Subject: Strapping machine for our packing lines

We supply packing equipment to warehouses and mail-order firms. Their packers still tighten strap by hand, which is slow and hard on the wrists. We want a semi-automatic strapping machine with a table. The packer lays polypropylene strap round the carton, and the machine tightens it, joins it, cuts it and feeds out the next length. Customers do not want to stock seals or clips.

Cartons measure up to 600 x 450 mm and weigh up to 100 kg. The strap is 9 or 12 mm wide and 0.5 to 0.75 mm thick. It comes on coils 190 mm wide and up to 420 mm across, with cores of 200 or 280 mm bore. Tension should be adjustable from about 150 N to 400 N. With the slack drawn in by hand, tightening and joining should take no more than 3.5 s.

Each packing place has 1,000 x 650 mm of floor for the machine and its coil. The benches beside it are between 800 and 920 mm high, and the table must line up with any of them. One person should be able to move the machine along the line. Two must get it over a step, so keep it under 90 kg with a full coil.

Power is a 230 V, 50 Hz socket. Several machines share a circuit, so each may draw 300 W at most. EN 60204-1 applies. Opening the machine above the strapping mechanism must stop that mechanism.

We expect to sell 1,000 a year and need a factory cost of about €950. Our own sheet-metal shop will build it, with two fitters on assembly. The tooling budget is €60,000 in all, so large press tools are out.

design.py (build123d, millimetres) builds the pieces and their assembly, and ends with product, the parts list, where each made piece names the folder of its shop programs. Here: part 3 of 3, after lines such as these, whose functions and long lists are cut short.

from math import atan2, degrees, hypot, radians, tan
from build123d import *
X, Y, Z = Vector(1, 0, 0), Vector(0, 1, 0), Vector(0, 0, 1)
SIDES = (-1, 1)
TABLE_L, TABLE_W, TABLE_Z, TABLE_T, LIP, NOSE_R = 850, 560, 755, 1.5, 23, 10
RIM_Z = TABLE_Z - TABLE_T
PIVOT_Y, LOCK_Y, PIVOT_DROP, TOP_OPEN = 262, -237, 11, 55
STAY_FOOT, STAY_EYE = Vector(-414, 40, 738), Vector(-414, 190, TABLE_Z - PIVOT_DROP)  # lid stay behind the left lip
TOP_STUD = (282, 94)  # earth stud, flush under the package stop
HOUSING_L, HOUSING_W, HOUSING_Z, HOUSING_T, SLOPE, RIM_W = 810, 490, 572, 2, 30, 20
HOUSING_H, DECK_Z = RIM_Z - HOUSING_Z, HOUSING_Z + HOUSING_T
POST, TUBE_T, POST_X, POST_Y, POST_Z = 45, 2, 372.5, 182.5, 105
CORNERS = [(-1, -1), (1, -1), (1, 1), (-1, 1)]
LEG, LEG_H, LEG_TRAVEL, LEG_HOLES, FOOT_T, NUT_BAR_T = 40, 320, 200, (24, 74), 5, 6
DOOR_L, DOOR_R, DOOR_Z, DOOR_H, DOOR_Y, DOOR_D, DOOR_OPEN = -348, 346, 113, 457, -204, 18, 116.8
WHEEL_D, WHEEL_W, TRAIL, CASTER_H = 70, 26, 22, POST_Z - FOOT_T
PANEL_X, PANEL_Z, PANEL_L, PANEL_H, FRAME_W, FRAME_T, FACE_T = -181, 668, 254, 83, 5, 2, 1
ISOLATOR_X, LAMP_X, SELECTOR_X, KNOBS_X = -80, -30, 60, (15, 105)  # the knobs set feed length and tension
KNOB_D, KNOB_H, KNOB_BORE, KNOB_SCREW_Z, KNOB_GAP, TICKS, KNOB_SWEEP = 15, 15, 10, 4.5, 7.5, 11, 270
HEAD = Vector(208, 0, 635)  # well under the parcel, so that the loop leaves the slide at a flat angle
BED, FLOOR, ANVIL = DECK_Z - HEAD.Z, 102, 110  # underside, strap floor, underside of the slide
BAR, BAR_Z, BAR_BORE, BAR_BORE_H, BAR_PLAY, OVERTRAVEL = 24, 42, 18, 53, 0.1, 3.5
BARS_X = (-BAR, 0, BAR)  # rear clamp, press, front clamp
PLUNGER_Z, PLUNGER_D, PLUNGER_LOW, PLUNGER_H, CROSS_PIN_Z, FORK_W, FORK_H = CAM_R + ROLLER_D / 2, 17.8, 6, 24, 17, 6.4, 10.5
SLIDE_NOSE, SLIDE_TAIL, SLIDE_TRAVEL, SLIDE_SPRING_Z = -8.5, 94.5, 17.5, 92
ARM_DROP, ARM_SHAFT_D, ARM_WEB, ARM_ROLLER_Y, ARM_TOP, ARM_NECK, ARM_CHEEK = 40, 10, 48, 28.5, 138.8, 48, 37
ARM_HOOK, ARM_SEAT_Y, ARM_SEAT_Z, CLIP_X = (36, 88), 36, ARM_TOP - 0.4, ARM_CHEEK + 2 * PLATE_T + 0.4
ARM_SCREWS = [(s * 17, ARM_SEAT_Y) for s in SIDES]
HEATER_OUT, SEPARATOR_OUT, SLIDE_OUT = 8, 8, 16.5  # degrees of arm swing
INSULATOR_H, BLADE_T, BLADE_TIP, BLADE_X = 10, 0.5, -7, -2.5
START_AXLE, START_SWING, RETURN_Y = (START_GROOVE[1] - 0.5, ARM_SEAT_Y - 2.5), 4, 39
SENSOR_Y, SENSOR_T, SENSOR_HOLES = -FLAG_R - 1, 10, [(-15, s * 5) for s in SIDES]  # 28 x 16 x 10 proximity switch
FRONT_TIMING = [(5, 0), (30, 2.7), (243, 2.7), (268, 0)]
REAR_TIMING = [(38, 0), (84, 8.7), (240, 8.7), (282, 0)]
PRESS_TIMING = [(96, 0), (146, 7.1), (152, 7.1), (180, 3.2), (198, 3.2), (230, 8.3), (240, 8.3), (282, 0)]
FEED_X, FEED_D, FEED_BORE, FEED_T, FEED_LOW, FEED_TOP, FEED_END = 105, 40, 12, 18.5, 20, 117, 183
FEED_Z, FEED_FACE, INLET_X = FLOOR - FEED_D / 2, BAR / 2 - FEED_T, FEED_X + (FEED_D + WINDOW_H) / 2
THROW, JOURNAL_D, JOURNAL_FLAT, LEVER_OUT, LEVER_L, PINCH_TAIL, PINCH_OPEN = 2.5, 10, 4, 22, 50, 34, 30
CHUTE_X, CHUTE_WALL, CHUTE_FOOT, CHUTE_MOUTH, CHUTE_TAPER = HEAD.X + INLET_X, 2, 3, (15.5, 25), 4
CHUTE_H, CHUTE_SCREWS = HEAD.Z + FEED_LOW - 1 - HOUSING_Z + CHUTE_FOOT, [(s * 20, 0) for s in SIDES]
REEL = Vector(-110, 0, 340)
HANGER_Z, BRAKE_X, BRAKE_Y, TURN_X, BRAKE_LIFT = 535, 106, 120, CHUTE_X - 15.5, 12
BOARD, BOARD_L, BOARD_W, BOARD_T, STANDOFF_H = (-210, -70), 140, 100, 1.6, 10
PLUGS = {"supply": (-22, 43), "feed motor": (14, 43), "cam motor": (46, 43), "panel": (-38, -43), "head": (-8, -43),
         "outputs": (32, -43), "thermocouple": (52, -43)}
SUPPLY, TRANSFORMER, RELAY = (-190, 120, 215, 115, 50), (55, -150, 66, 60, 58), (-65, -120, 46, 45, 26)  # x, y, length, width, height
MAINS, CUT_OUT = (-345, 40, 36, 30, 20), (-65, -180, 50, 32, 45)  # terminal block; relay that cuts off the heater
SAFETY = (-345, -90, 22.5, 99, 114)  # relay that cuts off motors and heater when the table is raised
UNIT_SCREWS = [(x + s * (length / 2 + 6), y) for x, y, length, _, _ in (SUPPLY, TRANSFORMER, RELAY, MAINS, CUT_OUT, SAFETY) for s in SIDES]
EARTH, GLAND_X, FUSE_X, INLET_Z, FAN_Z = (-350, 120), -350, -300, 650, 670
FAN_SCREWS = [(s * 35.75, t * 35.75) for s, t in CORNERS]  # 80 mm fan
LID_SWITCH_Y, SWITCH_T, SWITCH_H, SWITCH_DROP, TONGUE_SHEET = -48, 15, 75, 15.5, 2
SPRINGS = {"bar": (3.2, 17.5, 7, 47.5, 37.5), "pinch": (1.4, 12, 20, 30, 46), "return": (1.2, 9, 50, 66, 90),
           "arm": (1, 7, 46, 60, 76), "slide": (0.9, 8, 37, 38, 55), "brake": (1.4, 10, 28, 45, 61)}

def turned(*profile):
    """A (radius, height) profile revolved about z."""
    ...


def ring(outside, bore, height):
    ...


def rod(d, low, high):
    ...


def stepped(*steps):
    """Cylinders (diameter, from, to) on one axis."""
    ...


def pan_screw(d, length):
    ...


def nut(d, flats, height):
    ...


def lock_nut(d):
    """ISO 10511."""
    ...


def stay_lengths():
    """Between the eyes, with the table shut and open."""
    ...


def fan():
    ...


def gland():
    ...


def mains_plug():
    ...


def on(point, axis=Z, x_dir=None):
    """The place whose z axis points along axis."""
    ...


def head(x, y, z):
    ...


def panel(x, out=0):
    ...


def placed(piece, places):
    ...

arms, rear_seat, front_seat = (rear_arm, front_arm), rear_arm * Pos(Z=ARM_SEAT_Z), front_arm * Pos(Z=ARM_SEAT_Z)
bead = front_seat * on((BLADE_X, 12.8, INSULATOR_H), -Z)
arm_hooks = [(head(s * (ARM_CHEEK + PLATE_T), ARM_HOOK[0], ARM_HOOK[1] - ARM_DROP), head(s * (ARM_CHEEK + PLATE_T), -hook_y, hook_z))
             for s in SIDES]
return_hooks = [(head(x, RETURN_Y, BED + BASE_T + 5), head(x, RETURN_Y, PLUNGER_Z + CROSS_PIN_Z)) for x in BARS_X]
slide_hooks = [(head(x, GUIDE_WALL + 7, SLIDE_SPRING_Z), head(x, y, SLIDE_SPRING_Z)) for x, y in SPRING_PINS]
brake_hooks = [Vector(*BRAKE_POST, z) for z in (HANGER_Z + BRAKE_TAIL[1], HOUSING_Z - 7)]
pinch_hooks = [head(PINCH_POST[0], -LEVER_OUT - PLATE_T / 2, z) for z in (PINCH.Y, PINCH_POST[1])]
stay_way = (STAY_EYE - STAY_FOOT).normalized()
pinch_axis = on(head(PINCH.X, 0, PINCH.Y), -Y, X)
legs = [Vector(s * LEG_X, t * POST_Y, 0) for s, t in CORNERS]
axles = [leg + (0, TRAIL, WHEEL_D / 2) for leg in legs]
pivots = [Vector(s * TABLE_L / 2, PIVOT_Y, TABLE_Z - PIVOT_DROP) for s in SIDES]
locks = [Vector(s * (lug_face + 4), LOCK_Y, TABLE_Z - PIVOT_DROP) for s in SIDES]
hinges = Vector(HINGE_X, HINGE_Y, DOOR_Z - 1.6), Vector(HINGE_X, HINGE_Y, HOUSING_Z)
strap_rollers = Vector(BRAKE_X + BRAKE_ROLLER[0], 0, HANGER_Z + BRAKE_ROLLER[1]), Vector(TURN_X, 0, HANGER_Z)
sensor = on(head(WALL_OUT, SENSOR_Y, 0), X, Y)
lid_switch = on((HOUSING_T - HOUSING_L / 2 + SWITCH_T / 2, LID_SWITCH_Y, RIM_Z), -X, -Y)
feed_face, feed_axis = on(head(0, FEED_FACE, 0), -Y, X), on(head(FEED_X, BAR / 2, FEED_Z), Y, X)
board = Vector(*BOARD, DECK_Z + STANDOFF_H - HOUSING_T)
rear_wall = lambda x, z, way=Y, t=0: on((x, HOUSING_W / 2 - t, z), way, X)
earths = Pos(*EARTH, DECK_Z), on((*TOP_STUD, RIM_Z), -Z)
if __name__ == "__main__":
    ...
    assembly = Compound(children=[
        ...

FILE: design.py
        *placed(lock_nut(4), [*[on((*p, HOUSING_Z), -Z) for p in UNIT_SCREWS], *[Pos(CHUTE_X + u, v, DECK_Z) for u, v in CHUTE_SCREWS]]),  # Unit nut
        rear_wall(HEAD.X, FAN_Z, -Y, HOUSING_T) * fan(),  # Fume fan
        *placed(pan_screw(4, 35), [rear_wall(HEAD.X + u, FAN_Z + v) for u, v in FAN_SCREWS]),  # Fan screw
        *placed(lock_nut(4), [rear_wall(HEAD.X + u, FAN_Z + v, -Y, HOUSING_T + 25) for u, v in FAN_SCREWS]),  # Fan nut
        rear_wall(GLAND_X, INLET_Z) * gland(),  # Cord gland
        rear_wall(GLAND_X, INLET_Z, -Y, HOUSING_T) * nut(16, 22, 5),  # Gland nut
        rear_wall(FUSE_X, INLET_Z) * stepped((12, -34, 0), (16, 0, 9)),  # Fuse holder
        rear_wall(FUSE_X, INLET_Z, -Y, HOUSING_T) * nut(12, 18, 6),  # Fuse nut
        rear_wall(FUSE_X, INLET_Z, -Y, HOUSING_T) * turned((5.8, 6), (7.5, 6), (7.5, 44), (4, 52), (4, 48), (5.8, 43)),  # Fuse boot
        on(plug := Vector(GLAND_X + 90, 300, 18), X, Y) * mains_plug(),  # Mains plug
        *placed(rod(4, 0, 10), [earth * Pos(Z=-t) for earth, t in zip(earths, (HOUSING_T, TABLE_T))]),  # Earth stud
        *placed(ring(8, 4.3, 1), earths),  # Earth washer
        *placed(nut(4, 7, 3.2), [earth * Pos(Z=1) for earth in earths]),  # Earth nut
    ])

    def each(name, *numbers):
        return [f"{name}-{n}" for n in numbers or (1,)]

    def every(name, count):
        return each(name, *range(1, count + 1))

    def ones(*names):
        return [f"{name}-1" for name in names]

    def made(material, finish, *names):
        return {name: {"folder": name.lower().replace(" ", "_"), "material": material, "finish": finish} for name in names}

    def bought(what, *names, **words):
        return {name: {"bought": what, **words} for name in names}

    def thread(d, pitch, start, end, male=True):
        return {"male": male, "d": d, "pitch": pitch, "from": [0, 0, start], "to": [0, 0, end]}

    def joint(name, kind, moves, at, axis, on="frame", **words):
        return {"name": name, "type": kind, "on": on, "moves": moves, "at": at, "axis": axis, **words}

    def put(copies, way, travel=80):
        return {"put": copies, "from": way, "travel": travel}

    def both(name, first=1, count=1, travel=80):
        """The copies at the left end, then those at the right."""
        return [put(each(name, *range(first + k * count, first + (k + 1) * count)), X * s, travel) for k, s in enumerate(SIDES)]

    def group(name, first, *steps):
        return {"group": name, "steps": [{"put": first}, *steps]}

    def wire(colour, start, *rest, d=2.5, shift=Vector()):
        """From terminal to terminal, each (body, point, outward direction), past points of the frame."""
        *via, (body, end, way) = rest
        points = [start[1], *map(Vector, via), end]
        through = [["frame", p + shift, (after - before).normalized()] for before, p, after in zip(points, points[1:], points[2:])]
        return {"d": d, "finish": f"{colour} plastic", "through": [[start[0], start[1] + shift, start[2]], *through, [body, end + shift, -way]]}

    def pair(*route, d=1.6, apart=X * 2.5):
        return [wire("red", *route, d=d, shift=-apart), wire("black", *route, d=d, shift=apart)]

    def socket(name, along=0):
        """The top of a plug, or the mouth of a screw terminal."""
        x, y = PLUGS[name]
        return ("frame", board + (x + along, y, BOARD_T + 7.5), Z) if y < 0 else ("frame", board + (x, y + 6, BOARD_T + 5), Y)

    def terminal(unit, along, across):
        return "frame", Vector(unit[0] + along, unit[1] + across, DECK_Z + unit[4]), Z

    def behind(x, depth, up=0):
        return "frame", panel(x, -depth).position + Z * up, Y

    blue, steel = "#1f48ad paint", dict(material="steel", finish="zinc steel")
    black = dict(material="PA6", finish="black plastic")
    bar_names = ("Rear clamp", "Press bar", "Front clamp")
    bar_cams, bar_lifts = ("Rear cam", "Press cam", "Front cam"), [max(t[1] for t in timing) for timing in (REAR_TIMING, PRESS_TIMING, FRONT_TIMING)]
    caster = "swivel caster 70 mm, M12 stem, 80 kg"
    cam_motor = "worm gearmotor 24 V DC 80 W, 40 rpm, 12 Nm, hollow shaft 14"
    feed_motor = "planetary gearmotor 24 V DC 150 W, 150 rpm, 8 Nm rated, 10 Nm peak"
    lid_contact = "safety switch with separate tongue for hinged lids, two positively opening contacts 24 V 1 A"
    isolator, selector = "rotary isolator 2-pole 230 V 16 A, padlockable", "selector switch 22 mm, 3 positions, spring return"

    pieces = {
        **made("steel DC01", blue, "End cover", "End panel", "Rear panel"),
        **made("mild steel S235", blue, "Housing", "Housing end", "Post", "Rear rail", "Cross member", "Table rail", "Reel support", "Hanger",
               "Door tab", "Top lug"),
        **made("steel DC01", "#cfcccb paint", "Door"),
        **made("mild steel S235", "black paint", "Leg", "Foot"),
        **made("mild steel S235", "zinc steel", "Nut bar", "Cam arm", "Width spacer", "Pinch lever", "Brake arm", "Roller arm", "Brake shaft",
               "Strap keeper"),
        **made("stainless steel 304", "stainless steel", "Table top", "Table channel"),
        "Heater blade": {"folder": "heater_blade", "material": "stainless spring steel 301", "finish": "stainless steel", "flexible": True},
        **made("ABS", "#3c3c42 plastic", "Package stop"),
        **made("ABS", "#dcdad6 plastic", "Panel frame"),
        **made("PP", "#2a2a2c plastic", "Door pull", "Reel flange", "Inlet chute"), **made("plywood", "plywood", "Core adapter"),
        **made("aluminium 5052-H32", "#57535a anodised aluminium", "Panel plate"),
        **made("aluminium 6061-T6", "aluminium", "Knob", "Feed body", "Feed plate", "Feed cover", "Reel hub"),
        **made("aluminium A356", "aluminium", "Cam bracket"),
        **made("cast iron", "blackened steel", "Bar guide"), **made("ductile iron", "blackened steel", "Slide guide"),
        **made("case-hardening steel 16MnCr5", "blackened steel", "Heater cam", *bar_cams, "Slide cam", "Feed roller"),
        **made("tool steel O1", "blackened steel", *bar_names),
        **made("steel C45", "blackened steel", "Camshaft", "Slide", "Plunger", "Arm shaft", "Reel shaft", "Guide lid", "Switch cam", "Separator",
               "Pinch shaft"),
        **made("free-cutting steel 11SMnPb30", "blackened steel", "Spacer ring"),
        **made("spring steel", "steel", *[f"{kind.title()} spring" for kind in SPRINGS]),
        **made("acetal (POM)", "white plastic", "Strap roller"),
        **made("rubber", "black rubber", "Brake pad"),
        **made("FR4", "green", "Control board"),
        **bought("TAPPING 4.2x9.5", "Cover screw", "Rear screw", finish="zinc steel"), **bought("TAPPING 4.2x19", "Adapter screw"),
        **bought("ISO4762 M2x10 with thread lock", "Start screw"), **bought("ISO4762 M3x16 with thread lock", "Switch screw"),
        **bought("ISO4762 M5x16 with thread lock", "Lid screw"), **bought("ISO4762 M5x30 with thread lock", "Feed bolt"),
        **bought("ISO4762 M5x60 with thread lock", "Gearbox bolt"), **bought("ISO4762 M6x12 with thread lock", "End screw"),
        **bought("ISO4762 M6x16", "Leg screw", finish="zinc steel"), **bought("ISO4762 M6x20", "Hub bolt", "Head bolt"),
        **bought("ISO4762 M6x60", "Guide bolt"), **bought("ISO10642 M4x12 with thread lock", "Motor screw"), **bought("ISO7045 M3x6", "Board screw"),
        **bought("ISO7045 M4x10 with thread lock", "Separator screw"), **bought("ISO7045 M4x35", "Fan screw"),
        **bought("ISO7045 M4x10", "Unit screw"), **bought("ISO7045 M4x25", "Switch bolt"), **bought("ISO7045 M4x6", "Blade screw"),
        **bought("ISO10511 M4", "Unit nut", "Seat nut", "Fan nut", "Switch nut", "Tongue nut"), **bought("ISO7040 M5", "Pivot nut", "Roller nut"),
        **bought("ISO7040 M6", "Hub nut"), **bought("ISO4032 M6", "Hanger nut"), **bought("ISO4032 M5", "Post nut"),
        **bought("ISO4762 M5x25 with thread lock", "Feed screw"), **bought("ISO7045 M5x10", "Stop screw", finish="zinc steel"),
        **bought("ISO4026 M3x4", "Knob screw"), **bought("ISO4026 M5x12 with thread lock", "Shaft screw"), **bought("ISO4032 M4", "Earth nut"),
        **bought("ISO4035 M8x0.75", "Lamp nut"), **bought("ISO4035 M10x0.75", "Potentiometer nut"), **bought("ISO4035 M12x1", "Fuse nut"),
        **bought("ISO4026 M4x4", "Collar screw"), **bought("ISO7089 M6", "Leg washer", "Head washer"), **bought("NYLON M6", "Door washer", "Pivot washer"),
        **bought("DIN6799 8", "Arm clip"), **bought("CLINCH M5", "Stop nut"),
        **bought("STANDOFF M3x10", "Standoff"), **bought("STUD M4x10", "Earth stud", "Tongue stud"), **bought("GLAND M16", "Cord gland"),
        **bought("ISO2338 6x16", "Roller pin"), **bought("ISO2338 6x20", "Stop pin"),
        **bought("ISO2338 6x30", "Lever pin"), **bought("ISO2338 6x45", "Slide pin"),
        **bought("BEARING 626", "Bar roller", "Arm roller"), **bought("BEARING 6001", "Feed bearing inner", "Feed bearing outer"),
        **bought("yoke track roller STO 15, 15 x 35 x 12", "Pinch roller", **steel),
        **bought("BEARING 6003", "Cam bearing inner", "Cam bearing outer", "Reel bearing inner", "Reel bearing outer"),
        **bought("grooved pin with neck DIN 1469 5x55", "Cross pin", **steel), **bought("grooved pin with neck DIN 1469 6x30", "Spring pin", **steel),
        **bought("ceramic standoff M4 x 10, male and female", "Insulator", material="ceramic", finish="white ceramic",
                 threads=[thread(4, 0.7, 0, -9), thread(4, 0.7, INSULATOR_H, 3, False)]),
        **bought("toothed lock washer DIN 6798 A4.3", "Earth washer", **steel),
        **bought("parallel key DIN 6885 5x5x110", "Cam key", **steel), **bought("parallel key DIN 6885 5x5x25", "Drive key", **steel),
        **bought("washer DIN 440 M6", "End washer", **steel), **bought("shim washer 6x10x2", "Roller shim", **steel),
        **bought("shoulder screw 6x4 M5 with thread lock", "Door pivot", "Stay pivot", **steel, threads=[thread(5, 0.8, -4, -13.5)]),
        **bought("shoulder screw 6x16 M5 with thread lock", "Top pivot", **steel, threads=[thread(5, 0.8, -16, -25.5)]),
        **bought("pan-head shoulder screw DIN 923 M5x4", "Lock screw", **steel, threads=[thread(5, 0.8, -4, -11)]),
        **bought("knurled thumb screw DIN 464 M4x16", "Thumb screw", **steel, threads=[thread(4, 0.7, 0, -16)]),
        **bought("set collar DIN 705 A6", "Pivot collar", **steel, threads=[{**thread(4, 0.7, 0, 0, False), "from": [3, 0, 4], "to": [6, 0, 4]}]),
        **bought("shoulder screw 6x8 M5 with thread lock", "Roller screw", "Brake pivot", **steel, threads=[thread(5, 0.8, -8, -17.5)]),
        **bought("shoulder screw 8x30 M6 with thread lock", "Roller axle", **steel, threads=[thread(6, 1, -30, -41)]),
        **bought("weld nut DIN 929 M12", "Caster nut", **steel, threads=[thread(12, 1.75, 0, 10, False)]),
        **bought("self-locking telescopic lid stay, 150 shut, M5 eyes", "Stay tube", "Stay rod", **steel,
                 threads=[{**thread(5, 0.8, 0, 0, False), "from": [-8, 0, 0], "to": [8, 0, 0]}]),
        **bought("spring anchor post M5", "Spring post", **steel, threads=[thread(5, 0.8, 0, -8)]),
        **bought("pot magnet 16 mm, 18 N, M5 stud", "Door magnet", **steel, threads=[thread(5, 0.8, 0, -8)]),
        **bought("star knob DIN 6336 M16", "Hand nut", **black, threads=[thread(16, 2, 0, 38, False)]),
        **bought("lock nut M16x1.5", "Gland nut", **black, threads=[thread(16, 1.5, 0, 5, False)]),
        **bought("lock nut M22x1", "Selector nut", **black, threads=[thread(22, 1, 0, 6, False)]),
        **bought(caster, "Caster stem", **steel, threads=[thread(12, 1.75, 0, 20)]), **bought(caster, "Caster fork", **steel),
        **bought(caster, "Caster wheel", **black), **bought(caster, "Caster pedal", material="steel", finish="blackened steel"),
        **bought(isolator, "Isolator", material="PA6", finish="#f0d010 plastic", threads=[thread(22, 1, 0, -14)]),
        **bought(isolator, "Isolator handle", material="PA6", finish="#dc2230 plastic"),
        **bought("main switch contact block 2-pole 230 V 16 A, finger-safe", "Isolator block", **black,
                 threads=[thread(22, 1, 0, 12, False)]),
        **bought(selector, "Selector", **black, threads=[thread(22, 1, 0, -16)]), **bought(selector, "Selector handle", **black),
        **bought("chrome bezel M8 for an LED", "Lamp holder", material="brass", finish="chrome", threads=[thread(8, 0.75, 0, -14)]),
        **bought("green LED 2 V 10 mA", "Ready lamp", material="PC", finish="#14965a plastic"),
        **bought("potentiometer 10k, 6 mm shaft", "Potentiometer", **steel, grams=20, threads=[thread(10, 0.75, -5, 6)]),
        **bought("potentiometer 10k, 6 mm shaft", "Potentiometer shaft", **steel),
        **bought(lid_contact, "Lid switch", **black), **bought(lid_contact, "Switch tongue", **steel),
        **bought("inductive proximity switch 24 V, NPN open collector, range 2 mm", "Cam sensor", **black),
        **bought("type K thermocouple with glass-fibre leads", "Thermocouple", material="stainless steel 304", finish="stainless steel"),
        **bought("microswitch with long flat lever 30 V 0.1 A", "Start switch", **black),
        **bought("microswitch with long flat lever 30 V 0.1 A", "Start lever", **steel),
        **bought(cam_motor, "Cam motor", material="aluminium", finish="dark grey paint", grams=2600),
        **bought(cam_motor, "Cam motor sleeve", **steel),
        **bought(feed_motor, "Feed motor", material="steel", finish="black paint", grams=2100,
                 threads=[{**thread(4, 0.7, 0, 10, False), "from": [s * 10.5, t * 10.5, 0], "to": [s * 10.5, t * 10.5, 10]} for s, t in CORNERS]),
        **bought(feed_motor, "Feed motor shaft", **steel),
        **bought("enclosed power supply 230 V to 24 V DC 350 W with terminal cover", "Power supply",
                 material="aluminium", finish="aluminium", grams=900),
        **bought("enclosed heater transformer 230 V to 1.2 V 40 VA with thermal fuse, finger-safe terminals", "Heater transformer",
                 material="steel", finish="dark grey paint", grams=1100),
        **bought("solid-state relay 230 V 10 A with terminal cover", "Heater relay", **black, grams=90),
        **bought("relay, coil 24 V 0.5 W, contact 230 V 10 A, in a finger-safe socket", "Cut-out relay", **black, grams=70),
        **bought("two-channel safety relay, supply 230 V, contacts 230 V 8 A, finger-safe", "Safety relay", **black, grams=200),
        **bought("insulating boot for a panel fuse holder", "Fuse boot", material="rubber", finish="black rubber"),
        **bought("mains terminal block 3-way 230 V 16 A, finger-safe", "Terminal block", **black, grams=30),
        **bought("moulded mains plug 230 V 16 A with earth, on a cord 3 x 1 mm2", "Mains plug", **black),
        **bought("fan 80 mm 24 V 2 W", "Fume fan", **black, grams=80),
        **bought("panel fuse holder with fuse T3.15 A 250 V", "Fuse holder", **black, threads=[thread(12, 1, 0, -12)]),
        **bought("coil of PP strap 12 x 0.6, core 280 x 190", "Strap coil", material="PP", finish="#e8d040 plastic", grams=9000, prop=True),
    }

    four = range(1, 5)

    bodies = {
        **{f"leg {n}": [f"Leg-{n}", f"Foot-{n}", f"Caster nut-{n}", f"Caster stem-{n}"] for n in four},
        "top": [*ones("Table top", "Package stop"), *every("Table channel", 3), *every("Stop nut", 2), *every("Stop screw", 2),
                "Earth stud-2", "Earth washer-2", "Earth nut-2", "Switch tongue-1", *every("Tongue stud", 2), *every("Tongue nut", 2)],
        "stay tube": ones("Stay tube", "Stay pivot"),
        "stay rod": ["Stay rod-1", "Stay pivot-2"],
        "door": ones("Door", "Door pull"),
        **{f"lock {n}": each("Lock screw", n) for n in (1, 2)},
        **{f"fork {n}": each("Caster fork", n) for n in four},
        **{f"wheel {n}": each("Caster wheel", n) for n in four},
        **{f"pedal {n}": each("Caster pedal", n) for n in (1, 2)},
        "isolator": ones("Isolator handle"),
        "selector": ones("Selector handle"),
        **{f"knob {n}": [f"Knob-{n}", f"Knob screw-{n}", f"Potentiometer shaft-{n}"] for n in (1, 2)},
        "camshaft": [*ones("Camshaft", "Cam key", "Drive key", "Heater cam", *bar_cams, "Slide cam", "Switch cam", "End washer", "End screw",
                           "Cam motor sleeve"), *every("Cam bearing inner", 2), *every("Spacer ring", 2)],
        **{name.lower(): ones(name) for name in bar_names},
        **{f"plunger {n}": [f"Plunger-{n}", f"Bar roller-{n}", f"Roller pin-{n}", f"Cross pin-{n}"] for n in (1, 2, 3)},
        "separator arm": [*ones("Cam arm", "Roller shim", "Arm roller", "Roller screw", "Roller nut", "Separator", "Start switch"),
                          *every("Separator screw", 2), *every("Start screw", 2)],
        "start lever": ones("Start lever"),
        "heater arm": ["Cam arm-2", "Roller shim-2", "Arm roller-2", "Roller screw-2", "Roller nut-2", "Heater blade-1",
                       *every("Insulator", 2), *every("Seat nut", 2), *every("Blade screw", 2), "Thermocouple-1"],
        "slide": [*ones("Slide", "Slide pin", "Stop pin"), *every("Spring pin", 2)],
        "feed roller": ones("Feed roller", "Feed motor shaft", "Feed bearing inner"),
        "pinch lever": [*ones("Pinch lever", "Pinch shaft", "Pinch roller"), "End washer-3", "End screw-3"],
        "reel": [*ones("Reel shaft", "Strap coil", "Hand nut"), *every("Reel flange", 2), *every("Core adapter", 2), *every("Adapter screw", 4),
                 *every("Reel bearing inner", 2), "End washer-2", "End screw-2"],
        "brake": [*ones("Brake arm", "Brake shaft", "Roller arm", "Brake pad", "Roller axle", "Strap keeper"), *every("Brake pivot", 2)],
        **{f"strap roller {n}": each("Strap roller", n) for n in (1, 2)},
    }

    # The cabinet is MIG-welded in a jig; the channels are spot-welded under the table.
    joins = [
        *[[copy, "Housing-1", "weld"] for copy in every("Housing end", 2) + every("Post", 4) + every("Cross member", 2) + every("Hanger", 3)],
        *[[f"Top lug-{n}", f"Housing end-{2 - n % 2}", "weld"] for n in four],
        *[[f"End panel-{n}", f"Post-{post}", "weld"] for n, post in ((1, 1), (1, 4), (2, 2), (2, 3))],
        *[[rail, other, "weld"] for rail in every("Rear rail", 2) for other in ("Post-3", "Post-4", "Reel support-1")],
        ["Door tab-1", "Post-2", "weld"], ["Door tab-2", "Post-1", "weld"], ["Table rail-1", "Housing-1", "weld"],
        *[[copy, "Brake shaft-1", "weld"] for copy in ones("Brake arm", "Roller arm")], ["Thermocouple-1", "Heater blade-1", "weld"],
        *[[f"{name}-{n}", f"Foot-{n}", "weld"] for name in ("Leg", "Caster nut") for n in four],
        *[[copy, "Table top-1", "weld"] for copy in every("Table channel", 3)],
        *[[copy, "Table top-1", "press"] for copy in every("Stop nut", 2) + every("Tongue stud", 2) + ["Earth stud-2"]],
        *[[copy, "Housing-1", "press"] for copy in every("Standoff", 5) + ["Earth stud-1"]],
        *[[f"{pin}-{n}", f"Plunger-{n}", "press"] for pin in ("Roller pin", "Cross pin") for n in (1, 2, 3)],
        *[[copy, "Slide-1", "press"] for copy in ones("Slide pin", "Stop pin") + every("Spring pin", 2)],
        *[[copy, f"{mate}-1", "press"] for name, count, mate in (("Cam bearing inner", 1, "Camshaft"), ("Cam bearing outer", 2, "Cam bracket"),
          ("Reel bearing inner", 2, "Reel shaft"), ("Reel bearing outer", 2, "Reel hub"), ("Feed bearing outer", 1, "Feed plate"),
          ("Lever pin", 2, "Feed body")) for copy in every(name, count)],
        ["Ready lamp-1", "Lamp holder-1", "press"], ["Pinch roller-1", "Pinch shaft-1", "press"], ["Fuse boot-1", "Fuse holder-1", "press"],
        ["Door pull-1", "Door-1", "snap"], ["Brake pad-1", "Brake arm-1", "glue"],
    ]

    unlocked = {"lock 1": 5040, "lock 2": 5040}
    joints = [
        joint("height", "slide", "frame", legs[0] + Z * POST_Z, Z, "leg 1", range=[0, LEG_TRAVEL], holds_by=ones("Nut bar", "Leg")),
        *[joint(f"leg {n}", "slide", f"leg {n}", legs[n - 1] + Z * POST_Z, -Z, range=[0, LEG_TRAVEL], after={"height": LEG_TRAVEL},
                holds_by=[f"Nut bar-{n}", f"Leg-{n}"]) for n in (2, 3, 4)],
        joint("cam", "hinge", "camshaft", HEAD, X),
        *[joint(f"plunger {n}", "slide", f"plunger {n}", head(x, 0, BAR_Z), Z, range=[0, lift]) for n, x, lift in zip((1, 2, 3), BARS_X, bar_lifts)],
        # Each bar rides on its plunger's spring, which gives way when the bar meets the strap or the slide.
        *[joint(name.lower(), "slide", name.lower(), head(x, 0, BAR_Z), -Z, f"plunger {n}", range=[0, OVERTRAVEL])
          for n, name, x in zip((1, 2, 3), bar_names, BARS_X)],
        joint("separator", "hinge", "separator arm", head(0, 0, -ARM_DROP), -X, range=[0, SLIDE_OUT]),
        joint("heater", "hinge", "heater arm", head(0, 0, -ARM_DROP), X, range=[-HEATER_OUT, 0]),

        joint("slide", "slide", "slide", head(0, 0, ANVIL), Y, range=[0, SLIDE_TRAVEL]),
        joint("start", "hinge", "start lever", head(*START_AXLE, FLOOR), -Z, "separator arm", range=[0, START_SWING]),
        joint("feed", "hinge", "feed roller", feed_axis.position, -Y),
        joint("pinch", "hinge", "pinch lever", pinch_axis.position, -Y, range=[0, PINCH_OPEN]),
        joint("reel", "hinge", "reel", REEL, Y),
        joint("brake", "hinge", "brake", Vector(BRAKE_X, 0, HANGER_Z), -Y, range=[0, BRAKE_LIFT]),
        *[joint(f"strap roller {n}", "hinge", f"strap roller {n}", p, Y, body) for n, p, body in zip((1, 2), strap_rollers, ("brake", "frame"))],
        *[joint(f"lock {n}", "screw", f"lock {n}", p, X * s, pitch=0.8, range=[0, unlocked[f"lock {n}"]], comes_out=True) for n, p, s in zip((1, 2), locks, SIDES)],
        joint("top", "hinge", "top", pivots[0], -X, range=[0, TOP_OPEN], after=unlocked, holds_by=ones("Stay rod", "Stay tube")),
        joint("stay swing", "hinge", "stay tube", STAY_FOOT, X, range=[0, 17.5]),
        joint("stay", "slide", "stay rod", STAY_EYE, stay_way, "stay tube", range=[0, stay_lengths()[1] - stay_lengths()[0]]),
        joint("door", "hinge", "door", hinges[0], Z, range=[0, DOOR_OPEN], holds_by=["Door magnet-1", "Door-1"]),
        *[joint(f"swivel {n}", "hinge", f"fork {n}", leg + Z * CASTER_H, Z, f"leg {n}") for n, leg in zip(four, legs)],
        *[joint(f"wheel {n}", "hinge", f"wheel {n}", axle, X, f"fork {n}") for n, axle in zip(four, axles)],
        *[joint(f"pedal {n}", "hinge", f"pedal {n}", axle, X, f"fork {n}", range=[0, 30], holds_by=[f"Caster pedal-{n}", f"Caster fork-{n}"])
          for n, axle in zip((1, 2), axles)],
        joint("isolator", "hinge", "isolator", panel(ISOLATOR_X).position, Y, range=[0, 90], holds_by=ones("Isolator handle", "Isolator")),
        joint("selector", "hinge", "selector", panel(SELECTOR_X).position, Y, range=[-45, 45]),
        *[joint(name, "hinge", f"knob {n}", panel(x).position, Y, range=[-KNOB_SWEEP / 2, KNOB_SWEEP / 2],
                holds_by=[f"Potentiometer shaft-{n}", f"Potentiometer-{n}"]) for n, name, x in zip((1, 2), ("length", "tension"), KNOBS_X)],
    ]

    followers = [
        *[{"joint": f"plunger {n}", "between": [f"Bar roller-{n}", f"{cam}-1"], "toward": -1} for n, cam in enumerate(bar_cams, 1)],
        {"joint": "separator", "between": ones("Arm roller", "Slide cam"), "toward": -1},
        {"joint": "heater", "between": ["Arm roller-2", "Heater cam-1"], "toward": -1},
        {"joint": "slide", "between": ones("Slide pin", "Cam arm"), "toward": -1},
        *[{"joint": name.lower(), "between": ones(name, "Slide"), "toward": -1} for name in bar_names],
    ]

    springs = [
        *[{"copy": f"Bar spring-{n}", "from": [f"plunger {n}", head(x, 0, PLUNGER_Z + PLUNGER_H)], "to": [name.lower(), head(x, 0, BAR_Z + BAR_BORE_H)]}
          for n, name, x in zip((1, 2, 3), bar_names, BARS_X)],
        *[{"copy": f"Return spring-{n}", "from": ["frame", low], "to": [f"plunger {n}", high]} for n, (low, high) in enumerate(return_hooks, 1)],
        *[{"copy": f"Arm spring-{n}", "from": ["separator arm", a], "to": ["heater arm", b]} for n, (a, b) in enumerate(arm_hooks, 1)],
        *[{"copy": f"Slide spring-{n}", "from": ["frame", a], "to": ["slide", b]} for n, (a, b) in enumerate(slide_hooks, 1)],
        {"copy": "Brake spring-1", "from": ["brake", brake_hooks[0]], "to": ["frame", brake_hooks[1]]},
        {"copy": "Pinch spring-1", "from": ["pinch lever", pinch_hooks[0]], "to": ["frame", pinch_hooks[1]]},
    ]

    # Live runs through the isolator, the fuse and the safety relay, which drops out when the table is raised. The solid-state relay
    # holds the blade at the heat that its thermocouple reads; the cut-out relay ahead of it drops out at 380 C.
    duct, inside = DECK_Z + 80, HOUSING_W / 2
    earth, thin = ("frame", Vector(*EARTH, DECK_Z + 8), Z), dict(d=1.2, apart=X * 1.25)
    fuse_tags = [("frame", Vector(FUSE_X + 2 * s, inside - 34, INLET_Z), -Y) for s in SIDES]
    cord = [(plug, -X), ((GLAND_X, 305, 200), Z), ((GLAND_X, 305, 600), Z), ((GLAND_X, inside + 27, INLET_Z), -Y),
            ((GLAND_X, inside - 15, INLET_Z), -Y), ((MAINS[0], MAINS[1] + MAINS[3] / 2, DECK_Z + 10), -Y)]
    cables = [
        {"d": 7.5, "finish": "black rubber", "through": [["frame", *point] for point in cord]},
        wire("brown", terminal(MAINS, 12, 0), (-305, -40, duct + 30), behind(ISOLATOR_X - 12, 55, 15)),
        wire("blue", terminal(MAINS, 0, 0), (-320, -40, duct + 20), behind(ISOLATOR_X + 12, 55, 15)),
        wire("green", terminal(MAINS, -12, 0), (-365, 80, DECK_Z + 45), earth),
        wire("green", earth, (-320, 135, duct), terminal(SUPPLY, -100, 20)),
        wire("green", earth, (-300, 195, duct + 30), (30, 200, duct + 35), (160, 200, duct + 60), (265, 150, duct + 60),
             ("top", Vector(*TOP_STUD, RIM_Z - 8), -Z)),
        wire("brown", behind(ISOLATOR_X - 12, 55, -15), (-305, 0, duct), (FUSE_X - 2, 170, INLET_Z), fuse_tags[0]),
        wire("brown", fuse_tags[1], (FUSE_X + 2, 170, INLET_Z), (-330, 20, duct + 50), terminal(SAFETY, -6, 40)),
        wire("brown", terminal(SAFETY, 6, 40), (-314, 30, duct + 40), terminal(SUPPLY, -100, -20)),
        wire("blue", terminal(SUPPLY, -100, 0), (-322, 25, duct + 45), terminal(SAFETY, 0, 40)),
        wire("blue", behind(ISOLATOR_X + 12, 55, -15), (-285, 0, duct), terminal(SUPPLY, -100, 0)),
        wire("brown", terminal(SUPPLY, -100, -20), (-150, 30, duct), (-40, -110, duct), terminal(CUT_OUT, 18, -8)),
        wire("brown", terminal(CUT_OUT, 18, 8), (-48, -140, duct - 10), terminal(RELAY, 15, 12)),
        wire("brown", terminal(RELAY, 15, -12), (-10, -140, duct), terminal(TRANSFORMER, -24, -15)),
        wire("blue", terminal(SUPPLY, -100, 0), (-100, 30, duct + 10), terminal(TRANSFORMER, -24, 15)),
        *[wire("white", terminal(TRANSFORMER, 24, 15 * s), (HEAD.X - 40, -120 + 10 * s, duct + 50),
               ("heater arm", (front_seat * Pos(ARM_SCREWS[s < 0][0], ARM_SEAT_Y + 7, INSULATOR_H)).position, -Y), d=5) for s in SIDES],
        *pair(terminal(SUPPLY, -60, -50), (-235, 30, duct - 25), socket("supply"), d=2.5),
        *pair(socket("feed motor"), (-170, 20, duct - 40), (-60, 30, duct + 20), (100, 200, duct + 30), (280, 200, duct + 45),
              ("frame", head(FEED_X, 172, FEED_Z), Y), d=2.5),
        *pair(socket("cam motor"), (-140, 5, duct - 45), (-40, 20, duct + 5), (70, 190, duct), ("frame", head(-107, 168, 8), Y), d=2.5),
        *pair(socket("outputs", -5), (-120, -118, duct - 20), terminal(RELAY, -8, 12), **thin),
        *pair(socket("outputs", 5), (-125, -160, duct - 10), terminal(CUT_OUT, -18, 0), **thin),
        *pair(socket("thermocouple"), (-100, -80, duct + 20), (HEAD.X - 50, -150, duct + 70), (HEAD.X + 2.5, -110, HEAD.Z + 89),
              ("heater arm", (bead * Pos(Z=1)).position, -Y.rotate(Axis.X, HEATER_OUT)), d=0.8, apart=X * 0.5),
        *pair(socket("outputs"), (-30, 0, duct + 30), (100, 210, duct + 45),
              ("frame", Vector(HEAD.X - 30, inside - 27, FAN_Z + 30), -Y), **thin),
        *[lead for k, (x, depth) in enumerate(((LAMP_X, 22), (KNOBS_X[0], 17), (SELECTOR_X, 45), (KNOBS_X[1], 17)))
          for lead in pair(socket("panel", 5 * k - 7.5), behind(x, depth), **thin)],
        wire("black", behind(KNOBS_X[1], 17, -6), (PANEL_X + 85, -175, PANEL_Z - 10), behind(SELECTOR_X, 45, -6), d=1.2),
        *[lead for k in SIDES
          for lead in pair(terminal(SAFETY, 0, 5 * k - 38), (-372, 5 * k - 75, duct + 36), (-385, 5 * k - 55, duct - 14),
                           ("frame", lid_switch.position + (0, 5 * k, -SWITCH_DROP - SWITCH_H), -Z), **thin)],
        *[wire(colour, socket("head", -5), (-205, -125, duct - 20), (-100, -160, duct + 40), (280, -150, duct + 10),
               ("frame", (sensor * Pos(-28, 0, SENSOR_T / 2)).position, -Y), d=1.2, shift=X * 2.5 * k)
          for k, colour in enumerate(("black", "blue", "brown"), -1)],
        *pair(socket("head", 1.25), (-200, -105, duct - 10), (20, 30, duct + 35), (HEAD.X - 30, 140, duct + 60),
              ("separator arm", (rear_seat * Pos(0, ARM_SEAT_Y + 5.5, 4)).position, Y), **thin),
    ]

    order = [
        {"put": ones("Housing")}, put(ones("Table rail"), -X, 450), *both("Housing end"), *both("Top lug"), *both("Top lug", 3),
        put(every("Cross member", 2), -Z), put(every("Hanger", 3), -Z), put(every("Post", 4), -Z), *both("End panel"),
        put(every("Rear rail", 2), Y, 120), put(ones("Reel support"), Y), put(every("Door tab", 2), -Y),
        put(every("Standoff", 5) + ones("Earth stud"), -Z, 12),
        *[step for n, (s, _) in enumerate(CORNERS, 1) for step in (
            group(f"leg {n}", [f"Foot-{n}"], put([f"Caster nut-{n}"], Z), put([f"Leg-{n}"], Z)), put([f"@leg {n}"], -Z, 340),
            {"put": [f"Nut bar-{n}"], "path": [X * s * -9, Z * 700]},
            put(each("Leg washer", 2 * n - 1, 2 * n), X * s), put(each("Leg screw", 2 * n - 1, 2 * n), X * s),
            put([f"Caster {part}-{n}" for part in ("stem", "fork", "wheel", "pedal")[:4 if n < 3 else 3]], -Z))],
        *[group(f"bar {n}", [f"Plunger-{n}"], put([f"Bar roller-{n}"], -Z), put([f"Roller pin-{n}"], X), put([f"Bar spring-{n}"], Z),
                put(ones(name), Z), put([f"Cross pin-{n}"], Y)) for n, name in enumerate(bar_names, 1)],
        group("shaft", ones("Camshaft"), put(ones("Cam key"), Y)),
        group("separator arm", ones("Cam arm"), put(ones("Roller shim"), X), put(ones("Arm roller"), X), put(ones("Roller screw"), X),
              put(ones("Roller nut"), -X, 20), put(ones("Separator"), Z), put(every("Separator screw", 2), -Z),
              put(ones("Start switch", "Start lever"), Z), put(every("Start screw", 2), Z)),
        group("heater arm", ["Cam arm-2"], put(["Roller shim-2"], -X), put(["Arm roller-2"], -X), put(["Roller screw-2"], -X),
              put(["Roller nut-2"], X, 20), put(every("Insulator", 2), tilt := Z.rotate(Axis.X, HEATER_OUT)), put(every("Seat nut", 2), -tilt),
              group("blade", ones("Heater blade"), put(ones("Thermocouple"), -tilt)), put(["@blade"], tilt), put(every("Blade screw", 2), tilt)),
        group("slide", ones("Slide"), put(ones("Slide pin", "Stop pin") + every("Spring pin", 2), -Z)),
        group("feed unit", ones("Feed body"), put(every("Lever pin", 2), -Y), put(ones("Feed motor", "Feed motor shaft"), Y),
              put(every("Motor screw", 4), -Y), put(ones("Feed roller"), -Y),
              group("eccentric", ones("Pinch shaft"), put(ones("Pinch roller"), Y)), put(["@eccentric"], -Y),
              group("plate", ones("Feed plate"), put(ones("Feed bearing inner", "Feed bearing outer"), -Y), put(["Spring post-7"], -Y)),
              put(["@plate"], -Y), put(every("Feed screw", 3), -Y),
              *[put([copy], -Y) for copy in ("Pinch lever-1", "End washer-3", "End screw-3", "Pinch spring-1")]),
        group("head", ones("Cam bracket"), put(every("Spring post", 3), Z, 140),
              {"put": ones("Slide cam"), "path": [X * -10, Z * 120]},
              *[put(ones(cam), Z, 120) for cam in ("Heater cam", *bar_cams)], put(["@shaft"], -X, 220), put(ones("Spacer ring"), X),
              *[put([f"Cam bearing inner-{n}", f"Cam bearing outer-{n}"], X * s) for n, s in zip((1, 2), SIDES)],
              *[put([copy], X) for copy in ["Spacer ring-2", *ones("Switch cam", "End washer", "End screw")]],
              put(ones("Cam sensor"), X), put(every("Switch screw", 2), X),
              put(ones("Bar guide"), Z), put(each("Spring post", 4, 5), Y), *[put([f"@bar {n}"], -Y, 120) for n in (1, 2, 3)],
              put(ones("Guide lid"), -Y), put(every("Lid screw", 4), -Y), put(every("Return spring", 3), Y),
              put(["@separator arm"], Y, 120), put(["@heater arm"], -Y, 120), put(ones("Arm shaft"), -X, 160),
              put(every("Arm clip", 2), -Y), put(ones("Shaft screw"), -Z),
              *[{"put": [f"Arm spring-{n}"], "path": [X * s * 10, Y * -150]} for n, s in zip((1, 2), SIDES)],
              {"put": ["@slide"], "path": [Z * 60]}, put(every("Slide spring", 2), Y), *both("Slide guide"), put(every("Guide bolt", 4), Z),
              # The gearbox centres itself on the shaft before its bolts are tightened.
              put(ones("Drive key"), Y), put(ones("Cam motor", "Cam motor sleeve"), -X), put(every("Gearbox bolt", 4), -X),
              {"put": ["@feed unit"], "path": [X * 120]}, put(every("Feed bolt", 2), -Y),
              put(ones("Width spacer"), -Y), put(ones("Feed cover"), -Y), put(every("Thumb screw", 2), -Y)),
        put(ones("Inlet chute"), -Z, 100), put(each("Unit screw", 13, 14), -Z), put(each("Unit nut", 13, 14), Z, 200),
        put(["@head"], Z, 200), put(every("Head washer", 4), -Z), put(every("Head bolt", 4), -Z),
        put(ones("Power supply", "Heater transformer", "Heater relay", "Cut-out relay", "Safety relay", "Terminal block", "Control board",
                 "Earth washer"), Z, 200),
        put(every("Unit screw", 12) + every("Board screw", 5) + ones("Earth nut"), Z, 200), put(every("Unit nut", 12), -Z),
        put(ones("Fume fan"), -Y, 30), put(every("Fan screw", 4) + ones("Cord gland", "Fuse holder"), Y), put(ones("Gland nut", "Fuse nut"), -Y, 50),
        put(every("Fan nut", 4), -Y, 30), put(ones("Fuse boot"), -Y, 50), put(ones("Mains plug"), Y),
        put(ones("Lid switch"), Z), put(every("Switch bolt", 2), -X), put(every("Switch nut", 2), X, 30),
        put(ones("Panel frame"), -Y), put(ones("Panel plate"), -Y), put(ones("Isolator", "Isolator handle"), -Y),
        put(ones("Selector", "Selector handle"), -Y), put(ones("Lamp holder"), -Y), put(ones("Ready lamp"), -Y),
        put(ones("Isolator block", "Selector nut", "Lamp nut"), Y, 50),
        *[put([f"Potentiometer-{n}", f"Potentiometer shaft-{n}"], Y, 40) for n in (1, 2)],
        put(every("Potentiometer nut", 2), -Y), put(every("Knob", 2), -Y), put(every("Knob screw", 2), -Z, 20),
        *both("End cover"), *both("Cover screw", 1, 4),
        group("spindle", ones("Reel hub"), put(ones("Reel bearing inner", "Reel bearing outer"), -Y),
              put(["Reel bearing inner-2", "Reel bearing outer-2"], Y), put(ones("Reel shaft"), -Y), put(["End washer-2"], Y), put(["End screw-2"], Y)),
        put(["@spindle"], -Y, 420), put(every("Hub bolt", 4), -Y), put(every("Hub nut", 4), Y),
        put(["Spring post-6"], -Z), put(ones("Post nut"), Z, 200),
        *[group(f"flange {n}", [f"Reel flange-{n}"], put([f"Core adapter-{n}"], Y * s), put(each("Adapter screw", 2 * n - 1, 2 * n), -Y * s))
          for n, s in zip((1, 2), SIDES)],
        *[put([copy], -Y, 360) for copy in ("@flange 1", "Strap coil-1", "@flange 2", "Hand nut-1")],
        group("brake", ones("Brake shaft"), put(ones("Brake arm"), Y), put(ones("Roller arm"), -Y), put(ones("Brake pad"), -X),
              put(ones("Strap keeper"), -Y), put(ones("Strap roller"), Z), put(ones("Roller axle"), -Y)),
        {"put": ["@brake"], "path": [X * 2, Z * -70, X * 70, Y * -480]}, put(ones("Brake pivot"), -Y), put(["Brake pivot-2"], Y, 20),
        put(ones("Brake spring"), -Y, 20),

        put(["Strap keeper-2"], -Z), put(["Strap roller-2"], -(X + Z).normalized(), 50), put(["Roller axle-2"], Y), put(ones("Hanger nut"), -Y),
        put(ones("Door magnet", "Door washer"), -Y), group("door", ones("Door"), put(ones("Door pull"), -Y)), put(["@door"], -Y),
        {"put": ones("Door pivot"), "path": [Z * 70, Y * 460]}, {"put": ["Door pivot-2"], "path": [Z * -130, Y * 460]},
        put(ones("Pivot nut"), Z, 200), put(ones("Rear panel"), Y), put(every("Rear screw", 6), Y),
        put(ones("Stay tube", "Stay rod"), -X), put(ones("Stay pivot"), X, 30),
        group("top", ones("Table top"), put(every("Table channel", 3), -Z), put(every("Stop nut", 2), -Z),
              put(["Earth stud-2"] + every("Tongue stud", 2), Z), put(ones("Switch tongue"), -Z), put(every("Tongue nut", 2), -Z),
              put(["Earth washer-2"], -Z), put(["Earth nut-2"], -Z), put(ones("Package stop"), Z), put(every("Stop screw", 2), Z)),
        put(["@top"], Z), *both("Pivot washer"), *both("Pivot collar"), *both("Top pivot"), put(every("Collar screw", 2), -Z),
        put(["Stay pivot-2"], -X), *both("Lock screw"),
    ]

    def copies(steps):
        return [copy for step in steps for copy in copies(step.get("steps", [])) + step.get("put", []) if copy[0] != "@"]

    bodies["frame"] = [copy for copy in copies(order) if not any(copy in body for body in bodies.values())]

    product = {
        "name": "Semi-automatic table strapping machine",
        "yearly": 1000,
        "pieces": pieces, "bodies": bodies, "joins": joins, "joints": joints, "followers": followers, "springs": springs,
        "cables": cables, "order": order,
        "loops": [{"between": ["stay rod", "top"], "at": STAY_EYE, "axis": X}],
        "bends": [ones("Heater blade", "Press bar")],
        "stops": [{"joint": "top", "at": TOP_OPEN, "between": ones("Stay rod", "Stay tube")},
                  {"joint": "door", "at": DOOR_OPEN, "between": ["Door-1", "Post-2"]},
                  {"joint": "brake", "at": BRAKE_LIFT, "between": ones("Roller arm", "Cross member")},
                  {"joint": "start", "at": START_SWING, "between": ones("Start lever", "Separator")},
                  *[{"joint": "pinch", "at": at, "between": ["Pinch lever-1", f"Lever pin-{n}"]} for n, at in ((1, 0), (2, PINCH_OPEN))]],
        "spec": {"size": [None, None, 780], "volts": 230, "watts": 300, "hot": {"Heater blade-1": 340},
                 # The press gives this force on two layers of strap.
                 "work": [{"drive": "cam", "by": "motor", "out": "plunger 2", "travel": 8.3, "newtons": 600, "rated": 12000}]},
        "carries": [{"on": ones("Table top"), "newtons": 1200}],
        "show": [{"move": {"isolator": 90, **unlocked}, "seconds": 0.6}, {"light": True, "seconds": 0.3},
                 {"move": {"top": TOP_OPEN, "door": 100}, "seconds": 1.2},
                 {"move": {"cam": 35}, "seconds": 0.3}, {"move": {"feed": -720}, "seconds": 0.8},
                 {"move": {"cam": 360}, "seconds": 2.2, "steady": True},
                 {"move": {"feed": 1440, "reel": 200, "brake": 8}, "seconds": 1.6}],
    }
